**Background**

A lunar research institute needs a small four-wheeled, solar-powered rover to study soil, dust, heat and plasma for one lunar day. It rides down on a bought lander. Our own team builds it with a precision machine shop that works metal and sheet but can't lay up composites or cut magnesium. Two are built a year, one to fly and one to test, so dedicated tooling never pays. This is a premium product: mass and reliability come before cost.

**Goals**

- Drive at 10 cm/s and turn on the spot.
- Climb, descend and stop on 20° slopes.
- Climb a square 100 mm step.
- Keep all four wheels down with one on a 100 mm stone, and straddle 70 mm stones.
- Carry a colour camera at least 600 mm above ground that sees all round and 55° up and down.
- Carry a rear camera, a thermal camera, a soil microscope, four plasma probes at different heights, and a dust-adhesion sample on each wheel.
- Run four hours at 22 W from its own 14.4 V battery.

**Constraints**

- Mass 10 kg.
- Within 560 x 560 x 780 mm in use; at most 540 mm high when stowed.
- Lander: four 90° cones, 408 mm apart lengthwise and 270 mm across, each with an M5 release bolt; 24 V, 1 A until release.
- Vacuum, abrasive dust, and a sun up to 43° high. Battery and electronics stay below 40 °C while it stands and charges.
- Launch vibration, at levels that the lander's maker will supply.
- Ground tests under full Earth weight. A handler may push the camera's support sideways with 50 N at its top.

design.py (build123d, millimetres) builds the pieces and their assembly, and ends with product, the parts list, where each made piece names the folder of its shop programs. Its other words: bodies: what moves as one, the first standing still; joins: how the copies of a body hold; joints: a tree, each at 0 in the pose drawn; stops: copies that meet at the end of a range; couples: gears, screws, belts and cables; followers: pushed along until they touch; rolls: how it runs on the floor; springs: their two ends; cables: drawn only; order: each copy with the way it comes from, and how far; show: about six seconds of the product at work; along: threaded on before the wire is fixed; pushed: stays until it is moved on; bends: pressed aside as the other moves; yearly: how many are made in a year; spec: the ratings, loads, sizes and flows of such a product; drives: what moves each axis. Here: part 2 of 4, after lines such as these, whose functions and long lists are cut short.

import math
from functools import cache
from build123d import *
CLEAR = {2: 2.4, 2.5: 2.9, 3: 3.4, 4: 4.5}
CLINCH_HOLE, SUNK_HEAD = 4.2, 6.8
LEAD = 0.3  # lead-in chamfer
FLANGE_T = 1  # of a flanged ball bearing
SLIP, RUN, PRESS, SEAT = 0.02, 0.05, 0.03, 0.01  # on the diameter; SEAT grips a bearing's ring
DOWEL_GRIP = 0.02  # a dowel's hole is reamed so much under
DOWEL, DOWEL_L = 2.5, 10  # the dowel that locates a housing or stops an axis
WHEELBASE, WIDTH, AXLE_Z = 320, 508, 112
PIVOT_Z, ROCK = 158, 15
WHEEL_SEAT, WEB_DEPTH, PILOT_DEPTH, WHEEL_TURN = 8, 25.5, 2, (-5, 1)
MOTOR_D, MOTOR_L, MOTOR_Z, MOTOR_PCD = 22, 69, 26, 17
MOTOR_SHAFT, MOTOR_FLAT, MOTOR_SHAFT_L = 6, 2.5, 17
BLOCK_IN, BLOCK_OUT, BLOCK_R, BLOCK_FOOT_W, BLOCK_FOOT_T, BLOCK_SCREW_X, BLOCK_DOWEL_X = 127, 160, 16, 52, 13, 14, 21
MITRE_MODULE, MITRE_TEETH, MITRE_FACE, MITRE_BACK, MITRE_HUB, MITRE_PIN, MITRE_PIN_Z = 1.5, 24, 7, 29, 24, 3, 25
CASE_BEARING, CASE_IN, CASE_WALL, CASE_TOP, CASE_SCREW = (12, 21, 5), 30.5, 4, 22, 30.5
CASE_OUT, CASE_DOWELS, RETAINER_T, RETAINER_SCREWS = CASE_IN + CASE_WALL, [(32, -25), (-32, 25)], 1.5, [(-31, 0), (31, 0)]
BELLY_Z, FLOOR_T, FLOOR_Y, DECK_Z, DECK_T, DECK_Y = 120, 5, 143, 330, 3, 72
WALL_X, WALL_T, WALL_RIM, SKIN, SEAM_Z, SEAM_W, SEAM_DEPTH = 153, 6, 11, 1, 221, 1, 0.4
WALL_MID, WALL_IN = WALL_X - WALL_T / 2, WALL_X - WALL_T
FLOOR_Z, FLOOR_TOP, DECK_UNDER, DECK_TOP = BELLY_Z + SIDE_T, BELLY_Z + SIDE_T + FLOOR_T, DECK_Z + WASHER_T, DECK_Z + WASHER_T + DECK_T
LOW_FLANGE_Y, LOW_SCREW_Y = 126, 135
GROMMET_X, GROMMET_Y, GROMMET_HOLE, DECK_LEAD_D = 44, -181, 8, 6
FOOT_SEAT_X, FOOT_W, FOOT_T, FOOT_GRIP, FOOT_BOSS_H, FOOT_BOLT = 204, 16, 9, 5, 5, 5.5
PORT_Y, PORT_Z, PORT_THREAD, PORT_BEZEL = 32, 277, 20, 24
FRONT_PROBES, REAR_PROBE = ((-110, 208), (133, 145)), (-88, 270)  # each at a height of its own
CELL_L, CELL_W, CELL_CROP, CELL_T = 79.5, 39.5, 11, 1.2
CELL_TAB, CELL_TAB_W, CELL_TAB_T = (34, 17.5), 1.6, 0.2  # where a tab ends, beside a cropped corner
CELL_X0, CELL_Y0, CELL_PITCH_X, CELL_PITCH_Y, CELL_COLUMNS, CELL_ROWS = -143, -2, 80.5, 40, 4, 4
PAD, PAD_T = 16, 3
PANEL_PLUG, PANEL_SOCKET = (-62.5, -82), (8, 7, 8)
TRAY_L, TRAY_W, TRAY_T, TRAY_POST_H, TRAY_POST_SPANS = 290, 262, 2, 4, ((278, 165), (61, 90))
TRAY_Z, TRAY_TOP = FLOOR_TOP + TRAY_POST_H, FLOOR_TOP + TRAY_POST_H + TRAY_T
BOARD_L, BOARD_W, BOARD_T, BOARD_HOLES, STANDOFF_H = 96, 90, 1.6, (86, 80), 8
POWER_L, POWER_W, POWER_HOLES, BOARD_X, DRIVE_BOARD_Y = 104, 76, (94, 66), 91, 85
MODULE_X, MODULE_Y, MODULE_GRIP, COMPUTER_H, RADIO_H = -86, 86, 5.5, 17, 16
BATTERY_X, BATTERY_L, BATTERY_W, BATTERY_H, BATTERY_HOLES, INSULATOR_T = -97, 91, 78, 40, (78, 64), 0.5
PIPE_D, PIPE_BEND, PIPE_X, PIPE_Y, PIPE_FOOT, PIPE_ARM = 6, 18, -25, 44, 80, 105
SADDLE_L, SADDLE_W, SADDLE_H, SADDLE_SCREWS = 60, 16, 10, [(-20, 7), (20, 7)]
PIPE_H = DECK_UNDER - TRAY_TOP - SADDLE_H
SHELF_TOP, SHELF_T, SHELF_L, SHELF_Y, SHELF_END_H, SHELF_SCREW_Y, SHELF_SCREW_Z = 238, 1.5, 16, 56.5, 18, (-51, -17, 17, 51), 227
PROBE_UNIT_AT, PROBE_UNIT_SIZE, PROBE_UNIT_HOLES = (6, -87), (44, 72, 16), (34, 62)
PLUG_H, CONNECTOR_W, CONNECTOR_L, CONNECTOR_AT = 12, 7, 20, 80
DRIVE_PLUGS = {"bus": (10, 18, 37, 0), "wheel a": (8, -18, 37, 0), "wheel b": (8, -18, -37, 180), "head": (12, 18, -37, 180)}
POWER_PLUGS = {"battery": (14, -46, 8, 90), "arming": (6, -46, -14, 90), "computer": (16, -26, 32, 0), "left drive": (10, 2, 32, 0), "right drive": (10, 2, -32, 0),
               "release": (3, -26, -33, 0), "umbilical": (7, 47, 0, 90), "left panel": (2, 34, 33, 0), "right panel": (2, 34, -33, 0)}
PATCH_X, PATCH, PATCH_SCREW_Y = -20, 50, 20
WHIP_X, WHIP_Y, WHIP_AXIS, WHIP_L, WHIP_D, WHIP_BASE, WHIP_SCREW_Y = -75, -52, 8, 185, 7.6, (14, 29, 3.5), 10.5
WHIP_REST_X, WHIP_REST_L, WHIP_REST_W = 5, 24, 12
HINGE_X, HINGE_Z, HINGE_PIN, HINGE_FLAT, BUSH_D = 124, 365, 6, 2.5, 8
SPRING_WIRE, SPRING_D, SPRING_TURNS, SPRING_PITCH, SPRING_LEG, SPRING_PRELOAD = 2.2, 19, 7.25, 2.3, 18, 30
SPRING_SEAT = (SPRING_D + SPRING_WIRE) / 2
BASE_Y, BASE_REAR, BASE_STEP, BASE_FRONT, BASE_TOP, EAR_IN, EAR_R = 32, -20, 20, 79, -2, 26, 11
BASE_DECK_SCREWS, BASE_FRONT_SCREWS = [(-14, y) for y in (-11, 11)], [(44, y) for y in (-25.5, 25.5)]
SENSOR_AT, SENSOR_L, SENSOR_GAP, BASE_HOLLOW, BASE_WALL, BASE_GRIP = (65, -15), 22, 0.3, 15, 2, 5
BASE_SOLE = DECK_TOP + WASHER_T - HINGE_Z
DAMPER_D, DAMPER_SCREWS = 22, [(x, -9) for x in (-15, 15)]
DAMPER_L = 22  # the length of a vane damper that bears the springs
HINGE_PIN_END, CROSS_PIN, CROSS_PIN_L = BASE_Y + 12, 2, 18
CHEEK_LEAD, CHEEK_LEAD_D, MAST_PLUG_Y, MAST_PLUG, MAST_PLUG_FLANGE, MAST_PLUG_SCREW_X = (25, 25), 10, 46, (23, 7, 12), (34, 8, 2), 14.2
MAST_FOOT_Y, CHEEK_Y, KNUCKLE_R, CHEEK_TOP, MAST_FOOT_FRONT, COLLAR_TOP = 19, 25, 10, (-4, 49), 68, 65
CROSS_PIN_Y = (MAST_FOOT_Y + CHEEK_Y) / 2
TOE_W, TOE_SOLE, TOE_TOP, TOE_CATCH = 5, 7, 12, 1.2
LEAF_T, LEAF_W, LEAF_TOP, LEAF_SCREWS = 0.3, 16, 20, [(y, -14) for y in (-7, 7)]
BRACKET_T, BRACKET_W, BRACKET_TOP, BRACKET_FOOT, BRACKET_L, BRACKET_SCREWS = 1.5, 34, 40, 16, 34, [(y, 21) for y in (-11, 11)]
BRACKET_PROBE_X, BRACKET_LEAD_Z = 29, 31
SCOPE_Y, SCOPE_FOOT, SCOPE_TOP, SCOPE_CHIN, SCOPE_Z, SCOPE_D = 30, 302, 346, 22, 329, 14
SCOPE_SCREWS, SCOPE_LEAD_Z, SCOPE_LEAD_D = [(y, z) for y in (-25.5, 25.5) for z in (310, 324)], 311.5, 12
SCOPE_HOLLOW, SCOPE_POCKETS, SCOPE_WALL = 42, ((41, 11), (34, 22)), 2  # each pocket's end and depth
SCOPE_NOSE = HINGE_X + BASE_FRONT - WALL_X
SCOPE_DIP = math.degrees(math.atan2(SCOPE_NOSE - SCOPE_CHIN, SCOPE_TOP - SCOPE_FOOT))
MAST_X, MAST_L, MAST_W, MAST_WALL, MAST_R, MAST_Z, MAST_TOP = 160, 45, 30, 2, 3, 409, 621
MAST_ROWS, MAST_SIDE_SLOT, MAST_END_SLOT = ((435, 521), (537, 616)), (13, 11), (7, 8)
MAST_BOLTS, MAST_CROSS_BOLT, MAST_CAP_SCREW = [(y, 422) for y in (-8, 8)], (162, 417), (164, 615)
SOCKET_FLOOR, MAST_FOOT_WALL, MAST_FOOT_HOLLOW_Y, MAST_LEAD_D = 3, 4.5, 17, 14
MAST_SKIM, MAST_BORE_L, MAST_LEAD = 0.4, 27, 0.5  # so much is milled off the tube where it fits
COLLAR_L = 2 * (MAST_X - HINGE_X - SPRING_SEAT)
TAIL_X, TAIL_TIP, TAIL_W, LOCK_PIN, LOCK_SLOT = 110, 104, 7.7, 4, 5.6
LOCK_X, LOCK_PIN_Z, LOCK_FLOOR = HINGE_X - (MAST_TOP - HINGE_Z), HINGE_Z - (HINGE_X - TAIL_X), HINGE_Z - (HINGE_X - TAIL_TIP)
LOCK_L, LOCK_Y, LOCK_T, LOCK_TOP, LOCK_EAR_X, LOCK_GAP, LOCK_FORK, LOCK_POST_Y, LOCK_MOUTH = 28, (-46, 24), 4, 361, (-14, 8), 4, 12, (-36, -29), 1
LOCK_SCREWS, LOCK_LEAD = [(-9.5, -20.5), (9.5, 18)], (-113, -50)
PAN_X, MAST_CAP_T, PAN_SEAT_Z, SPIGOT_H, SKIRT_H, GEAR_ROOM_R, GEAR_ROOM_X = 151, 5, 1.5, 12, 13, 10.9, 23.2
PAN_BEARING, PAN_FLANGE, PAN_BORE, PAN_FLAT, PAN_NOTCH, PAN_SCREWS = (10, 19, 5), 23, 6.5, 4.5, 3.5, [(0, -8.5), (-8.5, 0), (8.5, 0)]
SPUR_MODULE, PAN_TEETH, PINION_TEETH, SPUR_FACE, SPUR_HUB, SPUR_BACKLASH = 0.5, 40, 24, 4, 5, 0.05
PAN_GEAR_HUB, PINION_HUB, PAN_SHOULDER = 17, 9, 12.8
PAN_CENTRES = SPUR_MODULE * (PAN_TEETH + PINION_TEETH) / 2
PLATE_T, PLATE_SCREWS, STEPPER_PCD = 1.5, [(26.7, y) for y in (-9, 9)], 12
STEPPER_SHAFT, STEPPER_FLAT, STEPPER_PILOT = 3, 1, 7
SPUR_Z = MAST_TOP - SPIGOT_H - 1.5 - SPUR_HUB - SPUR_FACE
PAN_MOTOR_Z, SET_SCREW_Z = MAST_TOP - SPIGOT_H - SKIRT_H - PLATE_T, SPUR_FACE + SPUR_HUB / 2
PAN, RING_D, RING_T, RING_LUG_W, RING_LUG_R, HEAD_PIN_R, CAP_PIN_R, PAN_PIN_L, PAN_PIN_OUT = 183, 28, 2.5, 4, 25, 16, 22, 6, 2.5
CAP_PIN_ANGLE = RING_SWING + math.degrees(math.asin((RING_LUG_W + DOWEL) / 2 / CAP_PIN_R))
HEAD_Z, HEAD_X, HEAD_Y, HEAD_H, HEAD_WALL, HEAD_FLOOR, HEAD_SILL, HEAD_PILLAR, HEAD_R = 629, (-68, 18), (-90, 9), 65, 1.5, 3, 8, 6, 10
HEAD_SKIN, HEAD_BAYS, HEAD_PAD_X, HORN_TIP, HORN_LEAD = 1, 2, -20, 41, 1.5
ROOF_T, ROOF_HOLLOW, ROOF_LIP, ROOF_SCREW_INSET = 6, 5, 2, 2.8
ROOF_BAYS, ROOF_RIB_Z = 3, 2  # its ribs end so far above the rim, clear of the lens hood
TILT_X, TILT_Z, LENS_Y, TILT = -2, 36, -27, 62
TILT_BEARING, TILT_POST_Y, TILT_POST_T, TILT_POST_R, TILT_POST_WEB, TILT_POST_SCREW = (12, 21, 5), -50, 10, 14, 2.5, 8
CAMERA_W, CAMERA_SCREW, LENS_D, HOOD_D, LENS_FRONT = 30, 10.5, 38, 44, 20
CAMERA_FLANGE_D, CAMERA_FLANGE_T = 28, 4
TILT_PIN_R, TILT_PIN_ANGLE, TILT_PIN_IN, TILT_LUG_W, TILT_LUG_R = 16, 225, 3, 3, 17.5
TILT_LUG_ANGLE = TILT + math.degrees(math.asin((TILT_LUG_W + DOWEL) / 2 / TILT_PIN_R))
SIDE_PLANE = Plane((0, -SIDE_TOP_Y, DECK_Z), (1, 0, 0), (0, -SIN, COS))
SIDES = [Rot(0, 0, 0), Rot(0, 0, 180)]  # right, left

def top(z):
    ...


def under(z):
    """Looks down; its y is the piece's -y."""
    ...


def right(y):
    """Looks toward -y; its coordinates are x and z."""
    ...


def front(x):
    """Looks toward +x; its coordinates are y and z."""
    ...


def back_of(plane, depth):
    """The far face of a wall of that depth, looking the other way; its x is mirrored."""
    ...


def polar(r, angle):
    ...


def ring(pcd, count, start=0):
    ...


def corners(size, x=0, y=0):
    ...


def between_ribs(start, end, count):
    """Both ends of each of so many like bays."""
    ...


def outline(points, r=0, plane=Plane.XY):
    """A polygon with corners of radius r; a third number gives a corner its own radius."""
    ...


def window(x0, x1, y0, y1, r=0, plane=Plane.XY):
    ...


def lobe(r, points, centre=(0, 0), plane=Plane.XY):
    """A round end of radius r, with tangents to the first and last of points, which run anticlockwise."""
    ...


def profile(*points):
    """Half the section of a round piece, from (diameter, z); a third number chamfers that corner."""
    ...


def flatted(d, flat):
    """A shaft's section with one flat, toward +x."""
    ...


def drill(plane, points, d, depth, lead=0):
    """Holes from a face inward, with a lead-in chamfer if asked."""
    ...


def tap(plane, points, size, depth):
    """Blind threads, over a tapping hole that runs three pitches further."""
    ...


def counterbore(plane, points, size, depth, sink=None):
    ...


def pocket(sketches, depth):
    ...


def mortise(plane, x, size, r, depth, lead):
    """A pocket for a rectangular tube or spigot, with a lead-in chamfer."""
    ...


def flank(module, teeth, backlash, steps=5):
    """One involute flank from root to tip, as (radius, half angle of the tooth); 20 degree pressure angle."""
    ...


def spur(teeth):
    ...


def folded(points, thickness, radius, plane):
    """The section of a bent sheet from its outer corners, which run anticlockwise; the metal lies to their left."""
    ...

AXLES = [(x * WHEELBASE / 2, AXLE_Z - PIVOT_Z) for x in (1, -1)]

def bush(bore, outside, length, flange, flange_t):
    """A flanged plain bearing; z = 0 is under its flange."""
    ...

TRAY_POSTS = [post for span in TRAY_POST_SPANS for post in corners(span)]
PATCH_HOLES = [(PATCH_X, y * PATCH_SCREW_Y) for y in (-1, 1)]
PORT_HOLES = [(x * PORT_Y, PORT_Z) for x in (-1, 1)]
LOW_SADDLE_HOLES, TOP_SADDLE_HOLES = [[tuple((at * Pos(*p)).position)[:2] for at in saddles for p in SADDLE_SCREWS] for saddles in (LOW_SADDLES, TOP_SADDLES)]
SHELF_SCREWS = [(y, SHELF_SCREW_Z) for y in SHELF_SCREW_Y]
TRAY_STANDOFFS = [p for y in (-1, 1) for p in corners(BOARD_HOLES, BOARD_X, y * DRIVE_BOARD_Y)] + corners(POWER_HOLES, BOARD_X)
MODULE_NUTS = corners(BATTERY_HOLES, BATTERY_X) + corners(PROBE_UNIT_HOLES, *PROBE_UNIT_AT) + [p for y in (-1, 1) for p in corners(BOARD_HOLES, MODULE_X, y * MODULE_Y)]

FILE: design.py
def make_equipment_tray():
    """Gathers the equipment's heat for the heat pipes; it stands on insulating posts."""
    face = top(TRAY_T)
    with BuildPart() as tray:
        extrude(window(-TRAY_L / 2, TRAY_L / 2, -TRAY_W / 2, TRAY_W / 2, 3), TRAY_T)
        pocket([window(-CASE_OUT - 2, CASE_OUT + 2, -CASE_OUT - 4, CASE_OUT + 4, 3, face)], TRAY_T)
        pocket([window(-BLOCK_FOOT_W / 2 - 2, BLOCK_FOOT_W / 2 + 2, *sorted((y * (BLOCK_IN - 1.5), y * FLOOR_Y)), 2, face) for y in (-1, 1)], TRAY_T)
        pocket([window(BOARD_X - 34, BOARD_X + 34, y - 32, y + 32, 6, face) for y in (-DRIVE_BOARD_Y, 0, DRIVE_BOARD_Y)], TRAY_T)  # under the boards
        drill(face, TRAY_STANDOFFS + MODULE_NUTS + TRAY_POSTS, CLINCH_HOLE, TRAY_T)
        drill(face, LOW_SADDLE_HOLES, CLEAR[3], TRAY_T)
    return tray.part


def make_pipe_saddle():
    """A heat pipe is bonded in its bore, which lies along x."""
    with BuildPart() as saddle:
        extrude(window(-SADDLE_L / 2, SADDLE_L / 2, -SADDLE_H / 2, SADDLE_W - SADDLE_H / 2), SADDLE_H / 2, both=True)
        for end in (front(SADDLE_L / 2), back_of(front(0), SADDLE_L / 2)):
            drill(end, [(0, 0)], PIPE_D + 0.1, SADDLE_L / 2, 0.5)
        drill(top(SADDLE_H / 2), SADDLE_SCREWS, 3, SADDLE_H)
    return saddle.part


def make_shelf():
    """The leads from the mast and the probes are tied to its edge; x = 0 lies on the front wall, and z = 0 is its top."""
    with BuildPart() as shelf:
        extrude(folded([(0, -SHELF_END_H), (0, 0), (-SHELF_L, 0)], SHELF_T, SHELF_T, Plane.XZ), SHELF_Y, both=True)
        drill(top(0), [(4 - SHELF_L, y) for y in range(-50, 51, 10)], 3, SHELF_T)
        drill(front(0), [(y, z - SHELF_TOP) for y, z in SHELF_SCREWS], CLINCH_HOLE, SHELF_T)
    return shelf.part


def make_battery_insulator():
    x, y = BATTERY_L / 2 + 1, BATTERY_W / 2 + 1
    with BuildPart() as sheet:
        extrude(window(-x, x, -y, y, 3), INSULATOR_T)
        drill(top(INSULATOR_T), corners(BATTERY_HOLES), CLEAR[3], INSULATOR_T)
    return sheet.part


def circuit_board(length, width, holes):
    with BuildPart() as board:
        extrude(window(-length / 2, length / 2, -width / 2, width / 2), BOARD_T)
        drill(top(BOARD_T), corners(holes), 3.2, BOARD_T)
    return board.part


def make_drive_board():
    return circuit_board(BOARD_L, BOARD_W, BOARD_HOLES)


def make_power_board():
    return circuit_board(POWER_L, POWER_W, POWER_HOLES)


def make_whip_rest():  # no higher than the whip
    """The cradle of the folded whip."""
    with BuildPart() as rest:
        extrude(outline([(-WHIP_REST_L / 2, 0), (WHIP_REST_L / 2, 0), (WHIP_REST_L / 2, 1.5), (4, WHIP_AXIS), (-4, WHIP_AXIS), (-WHIP_REST_L / 2, 1.5)], plane=Plane.XZ), WHIP_REST_W / 2, both=True)
        drill(front(WHIP_REST_L / 2), [(0, WHIP_AXIS)], WHIP_D + 0.4, WHIP_REST_L)
    return rest.part


def make_launch_lock():
    """A fork for the mast's tail and the head's horn, and a post for the pin puller; z = 0 lies on the deck."""
    (x0, x1), high, pin, mouth = LOCK_EAR_X, LOCK_TOP - DECK_TOP, LOCK_PIN_Z - DECK_TOP, LOCK_GAP + LOCK_MOUTH
    gap = [(LOCK_GAP, LOCK_FLOOR - DECK_TOP), (LOCK_GAP, high - LOCK_MOUTH), (mouth, high)]
    with BuildPart() as lock:
        extrude(window(-LOCK_L / 2, LOCK_L / 2, *LOCK_Y, 3), LOCK_T)
        for y0, y1 in ((-LOCK_FORK, LOCK_FORK), LOCK_POST_Y):
            extrude(outline([(x0, 0), (x1, 0), (x1, high - 3), (x1 - 3, high), (x0 + 3, high), (x0, high - 3)], plane=right(y1)), y1 - y0)
        pocket([outline(gap + [(-y, z) for y, z in gap[::-1]], plane=front(x1))], x1 - x0)
        drill(right(LOCK_POST_Y[0]), [(0, pin)], 10, LOCK_POST_Y[1] - LOCK_POST_Y[0])
        drill(right(-LOCK_FORK), [(0, pin)], LOCK_PIN + 0.2, 2 * LOCK_FORK)
        drill(top(LOCK_T), LOCK_SCREWS, CLEAR[3], LOCK_T)
    return lock.part


# Mast

SCOPE_PLANE = Plane((SCOPE_CHIN + (SCOPE_Z - SCOPE_FOOT) * math.tan(math.radians(SCOPE_DIP)), 0, SCOPE_Z - SCOPE_FOOT), (0, 1, 0),
                    Vector(1, 0, 0).rotate(Axis.Y, SCOPE_DIP))


def make_microscope_housing():
    """Carries the front of the mast base; its origin is the middle of its lower edge on the front wall."""
    high = SCOPE_TOP - SCOPE_FOOT
    with BuildPart() as housing:
        extrude(outline([(0, 0), (SCOPE_CHIN, 0), (SCOPE_NOSE, high), (0, high)], plane=Plane.XZ), SCOPE_Y, both=True)
        pocket([window(SCOPE_WALL, SCOPE_CHIN, -21, 21, 5.5, top(high))], SCOPE_HOLLOW)
        for end, depth in SCOPE_POCKETS:
            half = [(SCOPE_WALL, 9), (end, 9), (end, SCOPE_Y - SCOPE_WALL), (20, SCOPE_Y - SCOPE_WALL), (20, 21), (SCOPE_WALL, 21)]
            pocket([outline([(x, way * y) for x, y in half][::way], 3.2, top(high)) for way in (-1, 1)], depth)
        drill(SCOPE_PLANE, [(0, 0)], SCOPE_D, 25, 0.5)
        rear = back_of(front(0), 0)
        tap(rear, [(y, z - SCOPE_FOOT) for y, z in SCOPE_SCREWS], 3, 9)
        drill(rear, [(0, SCOPE_LEAD_Z - SCOPE_FOOT)], SCOPE_LEAD_D, SCOPE_WALL)
        tap(top(high), [(HINGE_X + x - WALL_X, y) for x, y in BASE_FRONT_SCREWS], 3, 8)
    return housing.part


def make_mast_base():
    sole, step, wall = BASE_SOLE, SCOPE_TOP - HINGE_Z, WALL_X - HINGE_X - 0.5
    side, nose = BASE_Y - BASE_WALL, BASE_FRONT - BASE_WALL
    rear = [(wall - BASE_WALL, side), (BASE_REAR + BASE_WALL, side), (BASE_REAR + BASE_WALL, 16), (-9, 16)]
    fore = [(wall + BASE_WALL, -21), (50, -21), (50, -side), (nose, -side), (nose, -11), (69, -11), (69, 10), (60, 10), (60, 20), (nose, 20), (nose, side),
            (50, side), (50, 21), (wall + BASE_WALL, 21)]
    with BuildPart() as base:
        extrude(outline([(BASE_REAR, sole), (wall, sole), (wall, step), (BASE_FRONT, step), (BASE_FRONT, BASE_TOP), (BASE_REAR, BASE_TOP)], plane=Plane.XZ), BASE_Y, both=True)
        pocket([outline([(BASE_REAR, -EAR_IN), (BASE_STEP, -EAR_IN, 3), (BASE_STEP, EAR_IN, 3), (BASE_REAR, EAR_IN)], plane=top(BASE_TOP))], SPRING_SEAT + BASE_TOP)
        for y in (BASE_Y, -EAR_IN):
            extrude(lobe(EAR_R, [(BASE_REAR + 4, BASE_TOP), (BASE_REAR + 4, -SPRING_SEAT), (0, -EAR_R - 2), (BASE_STEP - 4, -SPRING_SEAT), (BASE_STEP - 4, BASE_TOP)], plane=right(y)), BASE_Y - EAR_IN)
        pocket([outline(rear + [(x, -y) for x, y in rear[::-1]], 3.2, under(sole)), outline(fore, 3.2, under(step))], BASE_HOLLOW)
        drill(right(-BASE_Y), [(0, 0)], BUSH_D, 2 * BASE_Y)
        drill(right(-BASE_Y), DAMPER_SCREWS, 2.5, BASE_Y - EAR_IN)
        counterbore(top(-SPRING_SEAT), BASE_DECK_SCREWS, 3, -sole - SPRING_SEAT, -sole - SPRING_SEAT - BASE_GRIP)
        counterbore(top(BASE_TOP), BASE_FRONT_SCREWS, 3, BASE_TOP - step, BASE_TOP - step - BASE_GRIP)
        drill(top(BASE_TOP), [SENSOR_AT], 4, BASE_TOP - step)
        tap(front(BASE_FRONT), LEAF_SCREWS, 3, 7)
    return base.part


def make_mast_foot():
    seat, centre, tip = MAST_Z - HINGE_Z, MAST_X - HINGE_X, BASE_FRONT + TOE_CATCH
    collar = centre + COLLAR_L / 2
    with BuildPart() as foot:
        extrude(outline([(SPRING_SEAT, BASE_TOP), (MAST_FOOT_FRONT, BASE_TOP), (MAST_FOOT_FRONT, seat), (collar, seat, 3), (collar, COLLAR_TOP),
                         (SPRING_SEAT, COLLAR_TOP)], plane=Plane.XZ), MAST_FOOT_Y, both=True)
        for y in (CHEEK_Y, -MAST_FOOT_Y):
            extrude(lobe(KNUCKLE_R, [(KNUCKLE_R + 4, BASE_TOP), (CHEEK_TOP[1], seat), (CHEEK_TOP[0], seat)], plane=right(y)), CHEEK_Y - MAST_FOOT_Y)
        # the toe's ramp pushes the latch leaf aside
        extrude(outline([(MAST_FOOT_FRONT - 2, TOE_SOLE - 4), (MAST_FOOT_FRONT, TOE_SOLE - 4), (MAST_FOOT_FRONT, TOE_SOLE, 3), (BASE_FRONT - 1, TOE_SOLE), (tip, TOE_TOP - 0.5),
                         (tip, TOE_TOP), (MAST_FOOT_FRONT, TOE_TOP, 3), (MAST_FOOT_FRONT, TOE_TOP + 4), (MAST_FOOT_FRONT - 2, TOE_TOP + 4)], plane=Plane.XZ), TOE_W / 2, both=True)
        mortise(top(COLLAR_TOP), centre, [size - 2 * (MAST_SKIM - RUN) for size in (MAST_L, MAST_W)], MAST_R, COLLAR_TOP - seat, MAST_LEAD)
        pocket([window(SPRING_SEAT + 2, MAST_FOOT_FRONT - MAST_FOOT_WALL, -MAST_FOOT_HOLLOW_Y, MAST_FOOT_HOLLOW_Y, 5.5, under(BASE_TOP))], seat - BASE_TOP - SOCKET_FLOOR)
        drill(top(seat), [(PAN_X - HINGE_X, 0)], MAST_LEAD_D, SOCKET_FLOOR)
        drill(right(MAST_FOOT_HOLLOW_Y - 1), [CHEEK_LEAD], CHEEK_LEAD_D, CHEEK_Y)  # the cables leave on the left, clear of the sole
        drill(right(-CHEEK_Y), [(0, 0)], HINGE_PIN, 2 * CHEEK_Y)
        drill(front(collar), [(y, z - HINGE_Z) for y, z in MAST_BOLTS], CLEAR[4], COLLAR_L)
        drill(right(-MAST_FOOT_Y), [(MAST_CROSS_BOLT[0] - HINGE_X, MAST_CROSS_BOLT[1] - HINGE_Z)], CLEAR[4], 2 * MAST_FOOT_Y)
        drill(front(MAST_FOOT_FRONT), BRACKET_SCREWS, 3, 7)
        drill(front(MAST_FOOT_FRONT), [(0, BRACKET_LEAD_Z)], CLEAR[3], 7)
        drill(front(2 * KNUCKLE_R), [(-CROSS_PIN_Y, 0)], CROSS_PIN, 4 * KNUCKLE_R)
    return foot.part


def make_hinge_pin():
    """z runs toward the damper; a cross pin ties it to the foot, and its flat turns the damper."""
    end, d = HINGE_PIN_END, HINGE_PIN - 2 * SLIP
    with BuildPart() as pin:
        revolve(profile((0, -BASE_Y), (d, -BASE_Y, LEAD), (d, end, LEAD), (0, end)), Axis.Z)
        pocket([window(-d, RUN - HINGE_FLAT, -d, d, plane=top(end))], end - BASE_Y)
        drill(front(d), [(0, CROSS_PIN_Y)], CROSS_PIN, 2 * d)
    return pin.part


def make_hinge_bush():
    return bush(HINGE_PIN + RUN / 2, BUSH_D + PRESS, BASE_Y - EAR_IN - 0.2, 11, EAR_IN - CHEEK_Y - 0.1)


def make_spring_mandrel():
    half = MAST_FOOT_Y - 0.2
    with BuildPart() as mandrel:
        revolve(profile((HINGE_PIN + 0.2, -half), (14, -half, 0.5), (14, half, 0.5), (HINGE_PIN + 0.2, half)), Axis.Z)
    return mandrel.part


def make_mast_spring():
    """One leg lies on the base, the other against the back of the foot."""
    r, half, length = SPRING_D / 2, SPRING_WIRE / 2, SPRING_TURNS * SPRING_PITCH
    with BuildPart() as spring:
        revolve(window(r - half, r + half, -half, length + half, plane=Plane.XZ), Axis.Z)
        for root, along in (((0, -r, 0), (-1, 0, 0)), ((r, 0, length), (0, 1, 0))):
            with BuildSketch(Plane(root, z_dir=along)):
                Circle(half)
            extrude(amount=SPRING_LEG)
    return spring.part


def make_latch_leaf():
    """x runs across the mast base, y is the height above the hinge."""
    low, y = SCOPE_TOP - HINGE_Z + 0.5, LEAF_SCREWS[0][1]
    half = [(12, low, 1), (12, y + 4.5, 1), (LEAF_W / 2, y + 4.5, 2), (LEAF_W / 2, LEAF_TOP, 1)]
    with BuildPart() as leaf:
        extrude(outline(half + [(-x, v, r) for x, v, r in half[::-1]]), LEAF_T)
        pocket([window(-TOE_W / 2 - 0.6, TOE_W / 2 + 0.6, TOE_SOLE - 1, TOE_TOP + 0.4, plane=top(LEAF_T))], LEAF_T)
        drill(top(LEAF_T), LEAF_SCREWS, CLEAR[3], LEAF_T)
    return leaf.part


def make_probe_bracket():
    """x = 0 lies on the front of the mast foot."""
    with BuildPart() as bracket:
        extrude(folded([(BRACKET_L, BRACKET_TOP), (0, BRACKET_TOP), (0, BRACKET_FOOT)], BRACKET_T, BRACKET_T, Plane.XZ), BRACKET_W / 2, both=True)
        drill(front(BRACKET_T), BRACKET_SCREWS + [(0, BRACKET_LEAD_Z)], CLEAR[3], BRACKET_T)
        drill(top(BRACKET_TOP), [(BRACKET_PROBE_X, 0)], CLEAR[4], BRACKET_T)
    return bracket.part


def make_mast():
    length, (side_at, side_w), (end_at, end_w) = MAST_TOP - MAST_Z, MAST_SIDE_SLOT, MAST_END_SLOT
    slots = lambda at, w, plane: [window(way * at - w / 2, way * at + w / 2, z0 - MAST_Z, z1 - MAST_Z, 3, plane) for way in (-1, 1) for z0, z1 in MAST_ROWS]
    with BuildPart() as mast:
        with BuildSketch():
            RectangleRounded(MAST_L, MAST_W, MAST_R)
            RectangleRounded(MAST_L - 2 * MAST_WALL, MAST_W - 2 * MAST_WALL, MAST_R - MAST_WALL, mode=Mode.SUBTRACT)
        extrude(amount=length)
        with BuildSketch():  # the end that enters the foot
            Rectangle(MAST_L + 2, MAST_W + 2)
            RectangleRounded(MAST_L - 2 * MAST_SKIM, MAST_W - 2 * MAST_SKIM, MAST_R, mode=Mode.SUBTRACT)
        extrude(amount=HINGE_Z + COLLAR_TOP - MAST_Z + 0.5, mode=Mode.SUBTRACT)
        mortise(top(length), 0, [size - 2 * (MAST_WALL - MAST_SKIM) for size in (MAST_L, MAST_W)], 2.6, MAST_BORE_L, MAST_LEAD)
        pocket(slots(side_at, side_w, right(-MAST_W / 2)), MAST_W)
        pocket(slots(end_at, end_w, front(MAST_L / 2)), MAST_L)
        drill(front(MAST_L / 2), [(y, z - MAST_Z) for y, z in MAST_BOLTS], CLEAR[4], MAST_L)
        drill(right(-MAST_W / 2), [(MAST_CROSS_BOLT[0] - MAST_X, MAST_CROSS_BOLT[1] - MAST_Z)], CLEAR[4], MAST_W)
        drill(right(-MAST_W / 2), [(MAST_CAP_SCREW[0] - MAST_X, MAST_CAP_SCREW[1] - MAST_Z)], CLEAR[3], MAST_W)
    return mast.part


CAP_PINS = [polar(CAP_PIN_R, way * CAP_PIN_ANGLE) for way in (-1, 1)]


def spigot_plan(play, plane):
    """The bore at the mast's top, less that play, about the pan axis."""
    x, y = [size / 2 - MAST_WALL + MAST_SKIM - play for size in (MAST_L, MAST_W)]
    return window(MAST_X - PAN_X - x, MAST_X - PAN_X + x, -y, y, MAST_R, plane)


def make_mast_cap():
    """Its origin is on the pan axis, at the top of the mast. Its skirt and the motor plate shut the gears in."""
    x0, x1, tip, r = MAST_X - PAN_X - MAST_L / 2, MAST_X - PAN_X + MAST_L / 2, TAIL_TIP - PAN_X, GEAR_ROOM_R
    y, spigot_y, hem = MAST_W / 2, MAST_W / 2 - MAST_WALL + MAST_SKIM - RUN, under(-SPIGOT_H - SKIRT_H)
    with BuildPart() as cap:
        extrude(outline([(x0, -y), (x1, -y), (x1, y), (x0, y), (x0, TAIL_W / 2), (tip, TAIL_W / 2, 1), (tip, -TAIL_W / 2, 1), (x0, -TAIL_W / 2)], MAST_R), MAST_CAP_T)
        extrude(window(tip, tip + 12, -TAIL_W / 2, TAIL_W / 2, 1), -MAST_CAP_T)
        extrude(spigot_plan(RUN, Plane.XY), -SPIGOT_H - SKIRT_H)
        pocket([outline([(-r, -r, r - 0.1), (GEAR_ROOM_X, -r), (GEAR_ROOM_X, r), (-r, r, r - 0.1)], 5.5, hem)], SKIRT_H)
        drill(front(0), [(0, SPUR_Z + SET_SCREW_Z - MAST_TOP)], 3, MAST_W)  # for the key of the gear's set screw
        drill(top(MAST_CAP_T), [(0, 0)], PAN_FLANGE + 0.6, MAST_CAP_T - PAN_SEAT_Z)
        drill(top(PAN_SEAT_Z), [(0, 0)], PAN_BEARING[1] - SEAT, SPIGOT_H + PAN_SEAT_Z, LEAD)
        drill(top(MAST_CAP_T), CAP_PINS, DOWEL - DOWEL_GRIP, PAN_PIN_L - PAN_PIN_OUT + 1, LEAD)
        with BuildSketch(right(-TAIL_W / 2)), Locations((TAIL_X - PAN_X, 0)):  # the slot takes up the mast's length tolerance and its growth with heat
            SlotOverall(LOCK_SLOT, LOCK_PIN + 0.2, 90)
        extrude(amount=-TAIL_W, mode=Mode.SUBTRACT)
        for way, side in ((1, right(-spigot_y)), (-1, back_of(right(0), spigot_y))):
            tap(side, [(way * (MAST_CAP_SCREW[0] - PAN_X), MAST_CAP_SCREW[1] - MAST_TOP)], 3, 7.5)
        tap(hem, PLATE_SCREWS, 2, 5.5)
    return cap.part


def make_stop_ring():
    with BuildPart() as stop:
        with BuildSketch():
            Circle(RING_D / 2)
            Rectangle(RING_LUG_R, RING_LUG_W, align=(Align.MIN, Align.CENTER))
            Circle(PAN_FLANGE / 2 + 0.2, mode=Mode.SUBTRACT)
        extrude(amount=RING_T)
    return stop.part


def make_pan_motor_plate():
    """The play round its two screws sets the gears' mesh."""
    with BuildPart() as plate:
        extrude(spigot_plan(0.4, Plane.XY), PLATE_T)
        drill(top(PLATE_T), [(0, 0)], GROMMET_HOLE, PLATE_T)
        drill(top(PLATE_T), [(PAN_CENTRES, 0)], STEPPER_PILOT + 0.1, PLATE_T)
        drill(top(PLATE_T), [(PAN_CENTRES, y * STEPPER_PCD / 2) for y in (-1, 1)], 2.2, PLATE_T)
        drill(top(PLATE_T), PLATE_SCREWS, CLEAR[2], PLATE_T)
    return plate.part


def make_pan_shaft():
    """Hollow for the head's cables; z = 0 lies under the head."""
    seat, end, d = MAST_TOP + PAN_SEAT_Z + FLANGE_T - HEAD_Z, SPUR_Z - HEAD_Z, PAN_BEARING[0] - SLIP / 2
    with BuildPart() as shaft:
        revolve(profile((PAN_BORE, HEAD_FLOOR, LEAD), (d, HEAD_FLOOR, LEAD), (d, 0), (PAN_FLANGE, 0, LEAD), (PAN_FLANGE, seat + 0.5), (PAN_SHOULDER, seat + 0.5), (PAN_SHOULDER, seat),
                        (d, seat), (d, end, LEAD), (PAN_BORE, end, LEAD)), Axis.Z)
        pocket([window(-d, -PAN_FLAT, -d, d, plane=top(end + SET_SCREW_Z + PAN_NOTCH / 2))], PAN_NOTCH)  # a notch, which the set screw can't slide out of
        drill(top(0), PAN_SCREWS, 2, -seat - 0.5)
    return shaft.part


def make_bearing_spacer():
    length = SPIGOT_H + PAN_SEAT_Z + 2 * (FLANGE_T - PAN_BEARING[2])
    with BuildPart() as spacer:
        revolve(profile((PAN_BEARING[0] + 0.1, 0), (PAN_SHOULDER, 0), (PAN_SHOULDER, length), (PAN_BEARING[0] + 0.1, length)), Axis.Z)
    return spacer.part


def spur_gear(teeth, bore, hub, set_screw, collar=0):
    """Teeth from z = 0, then a hub with a set screw toward -x, and a collar that bears on a bearing's inner ring."""
    end = SPUR_FACE + SPUR_HUB
    with BuildPart() as gear:
        extrude(spur(teeth), SPUR_FACE)
        Cylinder(hub / 2, end, align=(Align.CENTER, Align.CENTER, Align.MIN))
        if collar:
            Cylinder(collar / 2, end := end + 0.5, align=(Align.CENTER, Align.CENTER, Align.MIN))
        drill(top(end), [(0, 0)], bore, end, LEAD)
        drill(front(0), [(0, SET_SCREW_Z)], set_screw, hub / 2 + 1)
    return gear.part


def make_pan_gear():
    return spur_gear(PAN_TEETH, PAN_BEARING[0], PAN_GEAR_HUB, 2.5, PAN_SHOULDER)


def make_pan_pinion():
    return spur_gear(PINION_TEETH, STEPPER_SHAFT, PINION_HUB, 2)


# Head

ROOF_SCREWS = [(x, y) for x in (HEAD_X[0] + ROOF_SCREW_INSET, HEAD_X[1] - ROOF_SCREW_INSET) for y in (HEAD_Y[0] + ROOF_SCREW_INSET, HEAD_Y[1] - ROOF_SCREW_INSET)]
TILT_POST_SCREWS = [(TILT_X + x * TILT_POST_SCREW, TILT_POST_Y - TILT_POST_T / 2) for x in (-1, 1)]


def head_plan(grow, r, plane):
    return window(HEAD_X[0] - grow, HEAD_X[1] + grow, HEAD_Y[0] - grow, HEAD_Y[1] + grow, r, plane)

def make_head():
    """Folded, its horn lies in the launch lock's fork, which so takes the head's unbalance off the pan drive."""
    side, half, bays = HEAD_Y[1], TAIL_W / 2, between_ribs(HEAD_X[0] + HEAD_WALL, HEAD_PAD_X, HEAD_BAYS)
    horn = [(12, side - 1, 0), (12, side, 0), (half, side, 7.5), (half, HORN_TIP - HORN_LEAD, 0), (half - HORN_LEAD, HORN_TIP, 0)]
    with BuildPart() as head:
        extrude(head_plan(0, 1, Plane.XY), HEAD_H)
        extrude(outline(horn + [(-x, y, r) for x, y, r in horn[::-1]]), HEAD_FLOOR)
        pocket([head_plan(-HEAD_WALL, HEAD_R, top(HEAD_H))], HEAD_H - HEAD_FLOOR)
        pocket([window(x0, x1, HEAD_Y[0] + HEAD_WALL, side - HEAD_WALL, HEAD_R, top(HEAD_FLOOR)) for x0, x1 in bays], HEAD_FLOOR - HEAD_SKIN)
        pocket([window(HEAD_X[1] - 2 * HEAD_R, HEAD_X[1], HEAD_Y[0] + HEAD_PILLAR, HEAD_Y[1] - HEAD_PILLAR, plane=top(HEAD_H))], HEAD_H - HEAD_SILL)
        drill(top(HEAD_FLOOR), [(0, 0)], PAN_BEARING[0], HEAD_FLOOR)
        drill(top(HEAD_FLOOR), PAN_SCREWS, CLEAR[2], HEAD_FLOOR)
        drill(under(0), [(-HEAD_PIN_R, 0)], DOWEL - DOWEL_GRIP, HEAD_FLOOR, LEAD)
        drill(under(0), [(x, -y) for x, y in TILT_POST_SCREWS], CLEAR[3], HEAD_FLOOR, (SUNK_HEAD - CLEAR[3]) / 2)
        tap(top(HEAD_H), ROOF_SCREWS, 2, 5)
    return head.part


def make_head_roof():
    bays, r = between_ribs(HEAD_X[0] + HEAD_WALL, HEAD_X[1] - HEAD_WALL, ROOF_BAYS), HEAD_R + 2
    with BuildPart() as roof:
        extrude(head_plan(ROOF_LIP, 1, Plane.XY), ROOF_T)
        pocket([head_plan(-HEAD_WALL, r, top(ROOF_RIB_Z))], ROOF_RIB_Z)
        pocket([window(x0, x1, HEAD_Y[0] + HEAD_WALL, HEAD_Y[1] - HEAD_WALL, r, top(ROOF_HOLLOW)) for x0, x1 in bays], ROOF_HOLLOW - ROOF_RIB_Z)
        counterbore(top(ROOF_T), ROOF_SCREWS, 2, ROOF_T)
    return roof.part


def make_tilt_post():
    """z = 0 is the face toward the camera, on the tilt axis; the motor lies toward +z."""
    drop, face = TILT_Z - HEAD_FLOOR, under(0)
    with BuildPart() as post:
        extrude(lobe(TILT_POST_R, [(-TILT_POST_R, -drop), (TILT_POST_R, -drop)]), TILT_POST_T)
        drill(face, [(0, 0)], TILT_BEARING[1] - SEAT, TILT_BEARING[2], LEAD)
        drill(face, [(0, 0)], TILT_BEARING[1] - 2, TILT_POST_T - TILT_POST_WEB)
        drill(face, [(0, 0)], STEPPER_PILOT, TILT_POST_T)
        drill(face, ring(STEPPER_PCD, 2, 90), CLEAR[2], TILT_POST_T)
        drill(face, [polar(TILT_PIN_R, -TILT_PIN_ANGLE)], DOWEL - DOWEL_GRIP, TILT_PIN_IN + 1, LEAD)
        tap(right(-drop), [(x * TILT_POST_SCREW, TILT_POST_T / 2) for x in (-1, 1)], 3, 6)
    return post.part


def make_camera_flange():
    """z = 0 lies on the camera's side. Its two lugs meet the pin in the tilt post; its journal slides into the bearing and is bonded there."""
    seat, d = LENS_Y - CAMERA_W / 2 - TILT_POST_Y, TILT_BEARING[0] - SLIP
    end = seat + TILT_BEARING[2]
    with BuildPart() as flange:
        with BuildSketch() as plan:
            with PolarLocations(0, 2, TILT_PIN_ANGLE - TILT_LUG_ANGLE, 4 * TILT_LUG_ANGLE):
                Rectangle(CAMERA_FLANGE_D, TILT_LUG_W, align=(Align.MIN, Align.CENTER))
            Circle(TILT_LUG_R, mode=Mode.INTERSECT)
            Circle(CAMERA_FLANGE_D / 2)
            fillet([v for v in plan.vertices() if abs(Vector(v).length - CAMERA_FLANGE_D / 2) < 0.01 and v.X < CAMERA_FLANGE_D / 2 - 0.01], 1.6)
        extrude(amount=CAMERA_FLANGE_T)
        revolve(profile((0, 0), (14.8, 0), (14.8, seat), (d, seat), (d, end, LEAD), (0, end)), Axis.Z)
        drill(top(end), [(0, 0)], STEPPER_SHAFT, end, LEAD)
        drill(top(CAMERA_FLANGE_T), ring(2 * CAMERA_SCREW, 2, 90), CLEAR[2.5], CAMERA_FLANGE_T)
        drill(front(0), [(0, (CAMERA_FLANGE_T + seat) / 2)], 2, CAMERA_FLANGE_D / 2)
    return flange.part


# Standard parts

def hex_socket(z, across, depth):
    extrude(Face(Wire.make_polygon([(*p, z) for p in ring(across / math.cos(math.pi / 6), 6)])), -depth, mode=Mode.SUBTRACT)


@cache
def make_cap_screw(size, length):  # ISO 4762
    head, key = {2: (3.8, 1.5), 2.5: (4.5, 2), 3: (5.5, 2.5), 4: (7, 3)}[size]
    with BuildPart() as screw:
        revolve(profile((0, size), (head, size, size / 10), (head, 0), (size, 0), (size, -length, size / 8), (0, -length)), Axis.Z)
        hex_socket(size, key, size * 0.55)
    return screw.part


@cache
def make_button_screw(length):  # ISO 7380 M3
    with BuildPart() as screw:
        revolve(profile((0, 1.65), (2.6, 1.65), (5.2, 0.66), (5.7, 0.25), (5.7, 0), (3, 0), (3, -length, 0.36), (0, -length)), Axis.Z)
        hex_socket(1.65, 2, 1)
    return screw.part


def make_sunk_screw(length):  # ISO 10642 M3
    with BuildPart() as screw:
        revolve(profile((0, 0), (6.72, 0), (3, -1.86), (3, -length, 0.3), (0, -length)), Axis.Z)
        hex_socket(0, 2, 1.3)
    return screw.part


@cache
def make_set_screw(size, length):  # ISO 4026
    with BuildPart() as screw:
        revolve(profile((0, 0), (size, 0), (size, -length, size / 8), (0, -length)), Axis.Z)
        hex_socket(0, size / 2, size / 2)
    return screw.part


@cache
def make_nut(size, across, height):
    with BuildPart() as nut:
        with BuildSketch():
            RegularPolygon(across / 2, 6, major_radius=False)
            Circle(size / 2, mode=Mode.SUBTRACT)
        extrude(amount=height)
    return nut.part


@cache
def make_round(*points):
    with BuildPart() as part:
        revolve(profile(*points), Axis.Z)
    return part.part


def make_dowel(d, length):  # ISO 2338 and ISO 8734
    return make_round((0, 0), (d, 0, d / 10), (d, length, d / 10), (0, length))


def make_spring_pin(d, length):  # ISO 8752, as pressed in, with its slot shut
    return make_round((0.6 * d, 0), (d, 0, d / 10), (d, length, d / 10), (0.6 * d, length))


def make_sleeve(bore, outside, length):
    return make_round((bore, 0), (outside, 0), (outside, length), (bore, length))


def make_clinch_nut():
    return make_round((3, 1.5), (6.3, 1.5), (6.3, 0), (CLINCH_HOLE, 0), (CLINCH_HOLE, -0.9), (3, -0.9))


def make_inner_ring(bore, outside, width):
    land = bore + 0.32 * (outside - bore)
    return make_round((bore, 0, LEAD), (land, 0), (land, width), (bore, width, LEAD))


def make_outer_ring(bore, outside, width, flange=0):
    """A flange lies at z = 0."""
    inside = bore + 0.38 * (outside - bore)
    start = [(outside + 2, 0), (outside + 2, flange), (outside, flange)] if flange else [(outside, 0, LEAD)]
    return make_round((inside, 0), *start, (outside, width, LEAD), (inside, width))


def make_grommet(hole, wall, lip=1.5):
    bore, rim = hole - 2 * lip, hole + 2 * lip
    return make_round((bore, lip), (rim, lip, lip / 3), (rim, 0), (hole, 0), (hole, -wall), (rim, -wall), (rim, -wall - lip, lip / 3), (bore, -wall - lip))


def make_shaft_grommet():
    bore, outside = PAN_BORE - 1.2, PAN_BORE - RUN
    return make_round((bore, 0.8, 0.3), (PAN_BORE + 2, 0.8), (PAN_BORE + 2, 0), (outside, 0), (outside, -4, 0.2), (bore, -4))


# Bought units

def make_mitre_gear():
    """The apex of its pitch cone is the origin."""
    pitch, slant = MITRE_MODULE * MITRE_TEETH / 2, math.sqrt(0.5)
    cone = pitch / slant
    toe = 1 - MITRE_FACE / cone
    heel = lambda r: (pitch + (r - cone) * slant, pitch - (r - cone) * slant)  # radius and height on the back cone
    side = flank(MITRE_MODULE, MITRE_TEETH / slant, 0.15, 4)
    side = [(side[0][0] - 0.3, side[0][1])] + side[1:]
    section = [Vector(heel(r * math.cos(a))[0], way * r * math.sin(a), heel(r * math.cos(a))[1]) for way, run in ((-1, side), (1, side[::-1])) for r, a in run]
    tooth = Solid.make_loft([Wire.make_polygon([p * f for p in section]) for f in (toe, 1)], ruled=True)
    (root_r, root_z), bore = heel(cone - 1.25 * MITRE_MODULE), CASE_BEARING[0]
    with BuildPart() as gear:
        revolve(profile((bore, root_z * toe + 0.6), (2 * root_r * toe - 1.6, root_z * toe + 0.6), (2 * root_r * toe, root_z * toe), (2 * root_r, root_z),
                        (2 * root_r - 3.6, root_z + 2), (MITRE_HUB, root_z + 2), (MITRE_HUB, MITRE_BACK, LEAD), (bore, MITRE_BACK, LEAD)), Axis.Z)
        with PolarLocations(0, MITRE_TEETH):
            add(tooth)
        drill(right(-MITRE_HUB / 2), [(0, MITRE_PIN_Z)], MITRE_PIN, MITRE_HUB)
    return gear.part


def gearmotor(sections, holes, shaft, pilot=0):
    """A case of (diameter, length) sections behind z = 0, with M2 holes in its face."""
    with BuildPart() as case:
        z = 0
        for d, length in sections:
            revolve(profile((0, z), (d, z, LEAD), (d, z - length, LEAD), (0, z - length)), Axis.Z)
            z -= length
        if pilot:
            Cylinder((pilot - SLIP) / 2, 1.5, align=(Align.CENTER, Align.CENTER, Align.MIN))
        drill(top(1.5), [(0, 0)], shaft + 0.1, 7.5)
        drill(top(0), holes, 2, 5)
    return case.part


@cache
def make_output_shaft(d, flat, length):
    """Its flat looks toward +x."""
    with BuildPart() as shaft:
        revolve(profile((0, -6), (d - SLIP, -6), (d - SLIP, length, LEAD), (0, length)), Axis.Z)
        pocket([window(flat, d, -d, d, plane=top(length))], length - 3)
    return shaft.part


def make_wheel_gearmotor():
    return gearmotor([(MOTOR_D, 37), (MOTOR_D, MOTOR_L - 37)], ring(MOTOR_PCD, 3, 90), MOTOR_SHAFT)


def make_pan_gearmotor():
    return gearmotor([(16, 23), (15, 17), (15, 7)], ring(STEPPER_PCD, 2, 90), STEPPER_SHAFT, STEPPER_PILOT)


def make_tilt_gearmotor():
    return gearmotor([(20, 14), (28, 12)], ring(STEPPER_PCD, 2, 90), STEPPER_SHAFT, STEPPER_PILOT)


def make_damper():
    with BuildPart() as damper:
        revolve(profile((0, DAMPER_L - 0.6), (17, DAMPER_L - 0.6), (17, DAMPER_L), (DAMPER_D, DAMPER_L, 0.6), (DAMPER_D, 0), (0, 0)), Axis.Z)
        with BuildSketch():
            for x, y in DAMPER_SCREWS:
                SlotCenterPoint((x / 2, y / 2), (x, y), 7)
        extrude(amount=2)
        drill(top(2), DAMPER_SCREWS, CLEAR[2.5], 2)
        drill(top(DAMPER_L), [(0, 0)], 10.1, DAMPER_L)
        drill(under(0), [(0, 0)], 18.1, DAMPER_L - 1.8)
    return damper.part


def make_damper_rotor():
    with BuildPart() as rotor:
        revolve(profile((0, 0), (18, 0), (18, DAMPER_L - 2), (10, DAMPER_L - 2), (10, DAMPER_L - 0.2), (0, DAMPER_L - 0.2)), Axis.Z)
        extrude(Rot(0, 0, 180) * flatted(HINGE_PIN + SLIP, HINGE_FLAT + SLIP), DAMPER_L, mode=Mode.SUBTRACT)
    return rotor.part


CELL_OUTLINE = [(way * x, y) for way in (1, -1) for x, y in [(CELL_L / 2, -CELL_W / 2), (CELL_L / 2, CELL_W / 2 - CELL_CROP), (CELL_L / 2 - CELL_CROP, CELL_W / 2)][::way]]


def make_solar_cell():
    """A tab stands out of each cropped corner: its plus toward -x, its minus toward +x."""
    u, v = CELL_TAB
    with BuildPart() as cell:
        extrude(outline(CELL_OUTLINE), CELL_T)
        with BuildSketch():
            for way in (-1, 1):
                SlotCenterPoint((way * (u - 1.5), v - 1.5), (way * u, v), CELL_TAB_W)
        extrude(amount=CELL_TAB_T)
    return cell.part


def make_mast_camera():
    """The tilt axis is y; it looks toward +x."""
    half = CAMERA_W / 2
    with BuildPart() as camera:
        extrude(window(-half, half, -half, half, 3, front(-19)), 25)
        lens = profile((0, 6), (24, 6), (24, 9), (26, 9), (26, 13), (HOOD_D, 16), (HOOD_D, LENS_FRONT), (LENS_D + 0.1, LENS_FRONT),
                       (LENS_D + 0.1, LENS_FRONT - 1.5), (0, LENS_FRONT - 1.5))
        revolve(Rot(0, 90, 0) * lens, Axis.X)
        drill(right(-half), ring(2 * CAMERA_SCREW, 2, 90), 2.5, 6)
    return camera.part


def wall_unit(length, recess, depth):
    """A round unit with a bezel, which a jam nut holds in an M20 port."""
    return make_round((0, 3 - depth), (recess, 3 - depth), (recess + 2, 3), (PORT_BEZEL, 3, 0.6), (PORT_BEZEL, 0), (PORT_THREAD, 0), (PORT_THREAD, -8),
                      (PORT_THREAD - 1, -8), (PORT_THREAD - 1, -length, 0.5), (0, -length))


def make_arming_socket():
    """With the arming plug in it."""
    return make_round((0, 6), (8, 6, 0.5), (8, 4.5), (17, 4.5, 0.5), (17, 3), (PORT_BEZEL, 3, 0.6), (PORT_BEZEL, 0), (PORT_THREAD, 0), (PORT_THREAD, -8),
                      (PORT_THREAD - 3, -8), (PORT_THREAD - 3, -16), (0, -16))


def make_microscope():
    return make_round((0, -2.5), (7, -2.5), (10, 0), (SCOPE_D - 0.1, 0), (SCOPE_D - 0.1, -21, 0.5), (0, -21))


def make_plasma_probe():
    return make_round((0, 12), (3, 12, 0.6), (3, 4), (8, 4, 0.5), (8, 0), (4, 0), (4, -5.5, 0.4), (0, -5.5))


def make_pin_puller():
    """Fired: its pin is drawn in. z = 0 lies on the post."""
    nose, tip = -LOCK_FORK - LOCK_POST_Y[0] - 0.5, -LOCK_GAP - LOCK_POST_Y[0] - 0.5
    return make_round((0, 32), (16, 32, 1), (16, 26), (20, 26, 1), (20, 0, 0.5), (10, 0), (10, -8), (8, -8), (8, -nose, 0.5),
                      (LOCK_PIN, -nose), (LOCK_PIN, -tip, 0.5), (0, -tip))


def make_battery():
    """Eight sleeved cells in two layers between two plastic rails, which take the screws."""
    rail = BATTERY_L - BATTERY_HOLES[0]
    with BuildPart() as pack:
        for x in (-1, 1):
            with Locations((x * BATTERY_HOLES[0] / 2, 0, BATTERY_H / 2)):
                Box(rail, BATTERY_W, BATTERY_H)
        with Locations(front(0).location * Pos(0, BATTERY_H / 2)), GridLocations(18.6, 18.6, 4, 2):
            Cylinder(9.1, BATTERY_L - 2 * rail)
        drill(top(BATTERY_H), corners(BATTERY_HOLES), CLEAR[3], BATTERY_H)
        drill(top(BATTERY_H), corners(BATTERY_HOLES), 6.5, BATTERY_H - MODULE_GRIP)
    return pack.part


def module(length, width, height, sockets, holes):
    """A cased board, with sockets and sunk screw seats on top."""
    with BuildPart() as case:
        extrude(window(-length / 2, length / 2, -width / 2, width / 2, 3), height)
        with Locations(*[(x, y, height) for x, y in sockets]):
            Box(7, 5, 6)
        drill(top(height), corners(holes), CLEAR[3], height)
        drill(top(height), corners(holes), 6.5, height - MODULE_GRIP)
    return case.part


COMPUTER_SOCKETS = [(x, y) for x in (-24, 24) for y in (-30, -15, 0, 15)]
RADIO_SOCKETS = [(x, 28) for x in (-24, 0, 24)]
PROBE_SOCKETS = [(14, y) for y in (-20, -10, 0, 10, 20)]


def make_computer():
    return module(BOARD_L, BOARD_W, COMPUTER_H, COMPUTER_SOCKETS, BOARD_HOLES)


def make_radio():
    return module(BOARD_L, BOARD_W, RADIO_H, RADIO_SOCKETS, BOARD_HOLES)


def make_probe_unit():
    return module(*PROBE_UNIT_SIZE, PROBE_SOCKETS, PROBE_UNIT_HOLES)


def make_heat_pipe():
    """Its foot lies toward -y and its arm toward +x. It rises to the deck, so gravity brings its fluid back, and at night it carries nothing down."""
    with BuildPart() as pipe:
        with BuildLine() as run:
            FilletPolyline((0, -PIPE_FOOT, 0), (0, 0, 0), (0, 0, PIPE_H), (PIPE_ARM, 0, PIPE_H), radius=PIPE_BEND)
        with BuildSketch(right(-PIPE_FOOT)):
            Circle(PIPE_D / 2)
        sweep(path=run.line)
    return pipe.part


def make_mast_connector():
    """Mated; z = 0 lies on the deck."""
    with BuildPart() as connector:
        for (length, width, high), low, r in ((MAST_PLUG, -DECK_T - 5, 2.7), (MAST_PLUG_FLANGE, 0, 1)):
            extrude(window(-length / 2, length / 2, -width / 2, width / 2, r, top(low)), high - low)
        drill(top(MAST_PLUG_FLANGE[2]), [(x * MAST_PLUG_SCREW_X, 0) for x in (-1, 1)], CLEAR[2], MAST_PLUG_FLANGE[2])
    return connector.part


def make_patch_antenna():
    with BuildPart() as patch:
        extrude(window(-PATCH / 2, PATCH / 2, -PATCH / 2, PATCH / 2, 3), 1.5)
        extrude(window(-15, 15, -15, 15, 1), 2.5)
        drill(top(1.5), [(0, y) for _, y in PATCH_HOLES], CLEAR[3], 1.5)
    return patch.part


def make_whip_base():
    length, width, high = WHIP_BASE
    with BuildPart() as base:
        extrude(window(-length / 2, length / 2, -width / 2, width / 2, 2), high)
        for y in (7, -4.1):
            extrude(lobe(4, [(-6, 0), (6, 0)], (0, WHIP_AXIS), right(y)), 2.9)
        drill(right(-7), [(0, WHIP_AXIS)], 3.05, 14)
        drill(top(high), [(0, y * WHIP_SCREW_Y) for y in (-1, 1)], CLEAR[3], high)
    return base.part


def make_whip():
    """Lying down; its hinge is y."""
    with BuildPart() as whip:
        rod = profile((0, 0), (5, 0), (5, 20), (3, 22), (3, 50), (WHIP_D, 53), (WHIP_D, WHIP_L, 1), (0, WHIP_L))
        revolve(Rot(0, 90, 0) * rod, Axis.X)
        Cylinder(WHIP_D / 2, 8, rotation=(90, 0, 0))
        Cylinder(1.5, 14, rotation=(90, 0, 0))
    return whip.part


def plug_rows(ways):
    return 2 if ways > 4 and ways % 2 == 0 else 1


def mated(length, width, high):
    """A header with its plug in it."""
    with BuildPart() as plug:
        Box(length, width, high, align=(Align.CENTER, Align.CENTER, Align.MIN))
        Box(length - 3, width, PLUG_H, align=(Align.CENTER, Align.CENTER, Align.MIN))
    return plug.part


def make_plug(ways):  # Harwin Datamate L-Tek, keyed and latched
    rows = plug_rows(ways)
    return mated(2 * ways / rows + 4.1, 2 * rows + 2, 5.6)


def make_panel_plug():  # Molex CLIK-Mate, keyed and latched
    return mated(*PANEL_SOCKET)


def make_wheel_connector():
    """Mated. The motor's half passes the rocker's bore, so a hub drive comes off from outside."""
    with BuildPart() as connector:
        extrude(window(-CONNECTOR_W / 2, CONNECTOR_W / 2, -CONNECTOR_W / 2, CONNECTOR_W / 2, 1, front(0)), CONNECTOR_L)
    return connector.part


# Where the copies stand

def on(plane, points, z=0):
    """Places on a plane or a location."""
    at = plane.location if isinstance(plane, Plane) else plane
    return [at * Pos(*p[:2], z) * Rot(0, 0, p[2] if len(p) > 2 else 0) for p in points]


def each(frames, places):
    return [frame * place for frame in frames for place in places]


FLIP = Rot(180, 0, 0)
PIVOTS = [side * Pos(0, 0, PIVOT_Z) * Rot(90, 0, 0) for side in SIDES]
SPINDLES = each(PIVOTS, on(top(WIDTH / 2), AXLES))  # right front, right rear, left rear, left front
WHEELS = [at * Rot(0, 0, WHEEL_TURN[k // 2]) for k, at in enumerate(SPINDLES)]
PINIONS = [side * Pos(0, 0, PIVOT_Z) * Rot(0, 90, 0) * Rot(0, 0, 180 / MITRE_TEETH) for side in SIDES]
SLOPES = [side * SIDE_PLANE.location for side in SIDES]
PANELS = [slope * Pos(0, 0, PAD_T) for slope in SLOPES]
CELLS = [(CELL_X0 + (i + 0.5) * CELL_PITCH_X, CELL_Y0 - CELL_W / 2 - j * CELL_PITCH_Y) for i in range(CELL_COLUMNS) for j in range(CELL_ROWS)]
CELLS += [(CELL_X0 - 0.5 - CELL_W / 2, CELL_Y0 - CELL_L / 2 - 2 * j * CELL_PITCH_Y, -90) for j in range(CELL_ROWS // 2)]
FRONT, REAR = WALLS = [side * front(WALL_X).location for side in SIDES]
FEET = [Pos(0, y * LOW_SCREW_Y, BELLY_Z) * side * Pos(FOOT_SEAT_X, 0, 0) * FLIP for side in SIDES for y in (-1, 1)]
PORTS = each(WALLS, on(top(0), PORT_HOLES))
DRIVE_BOARDS = [Pos(BOARD_X, 0, TRAY_TOP + STANDOFF_H) * side * Pos(0, -DRIVE_BOARD_Y) for side in SIDES]
POWER_BOARD = Pos(BOARD_X, 0, TRAY_TOP + STANDOFF_H)
COMPUTER, RADIO, BATTERY = Pos(MODULE_X, MODULE_Y, TRAY_TOP), Pos(MODULE_X, -MODULE_Y, TRAY_TOP), Pos(BATTERY_X, 0, TRAY_TOP + INSULATOR_T)
SHELF, PROBE_UNIT, MAST_CONNECTOR = Pos(WALL_IN, 0, SHELF_TOP), Pos(*PROBE_UNIT_AT, TRAY_TOP), Pos(HINGE_X, MAST_PLUG_Y, DECK_TOP)
HINGE = Pos(HINGE_X, 0, HINGE_Z)
PIN = HINGE * Rot(90, 0, 0)
SCOPE = Pos(WALL_X, 0, SCOPE_FOOT)
SENSOR = HINGE * Pos(*SENSOR_AT, BASE_TOP - SENSOR_GAP) * FLIP
BRACKET = HINGE * Pos(MAST_FOOT_FRONT, 0, 0)
MAST_CAP, HEAD = Pos(PAN_X, 0, MAST_TOP), Pos(PAN_X, 0, HEAD_Z)
PAN_MOTOR = Pos(PAN_X + PAN_CENTRES, 0, PAN_MOTOR_Z)
PAN_GEAR, PAN_PINION = Pos(PAN_X, 0, SPUR_Z), Pos(PAN_X + PAN_CENTRES, 0, SPUR_Z) * Rot(0, 0, 180 + 180 / PINION_TEETH)
TILT_POST = HEAD * Pos(TILT_X, TILT_POST_Y, TILT_Z) * Rot(90, 0, 0)
TILT_MOTOR = TILT_POST * Pos(0, 0, TILT_POST_T) * FLIP
CAMERA = HEAD * Pos(TILT_X, LENS_Y, TILT_Z)
CAMERA_FLANGE = CAMERA * right(-CAMERA_W / 2).location
PROBES = on(FRONT, FRONT_PROBES) + on(REAR, [REAR_PROBE]) + [BRACKET * Pos(BRACKET_PROBE_X, 0, BRACKET_TOP - BRACKET_T) * FLIP]
PULLER = Pos(LOCK_X, LOCK_POST_Y[0], LOCK_PIN_Z) * Rot(90, 0, 0)
SPRINGS = [PIN * Pos(0, 0, z - SPRING_TURNS * SPRING_PITCH / 2) for z in (-MAST_FOOT_Y / 2, MAST_FOOT_Y / 2)]
PLUGS = [(ways, *on(board, [place], BOARD_T), name) for board, plugs, name in zip([*DRIVE_BOARDS, POWER_BOARD], (DRIVE_PLUGS, DRIVE_PLUGS, POWER_PLUGS),
         ("Drive board-1", "Drive board-2", "Power board-1")) for ways, *place in plugs.values()]
PLUG_WAYS = sorted({ways for ways, *_ in PLUGS})
PANEL_PLUGS = [panel * Pos(*PANEL_PLUG) * FLIP for panel in PANELS]
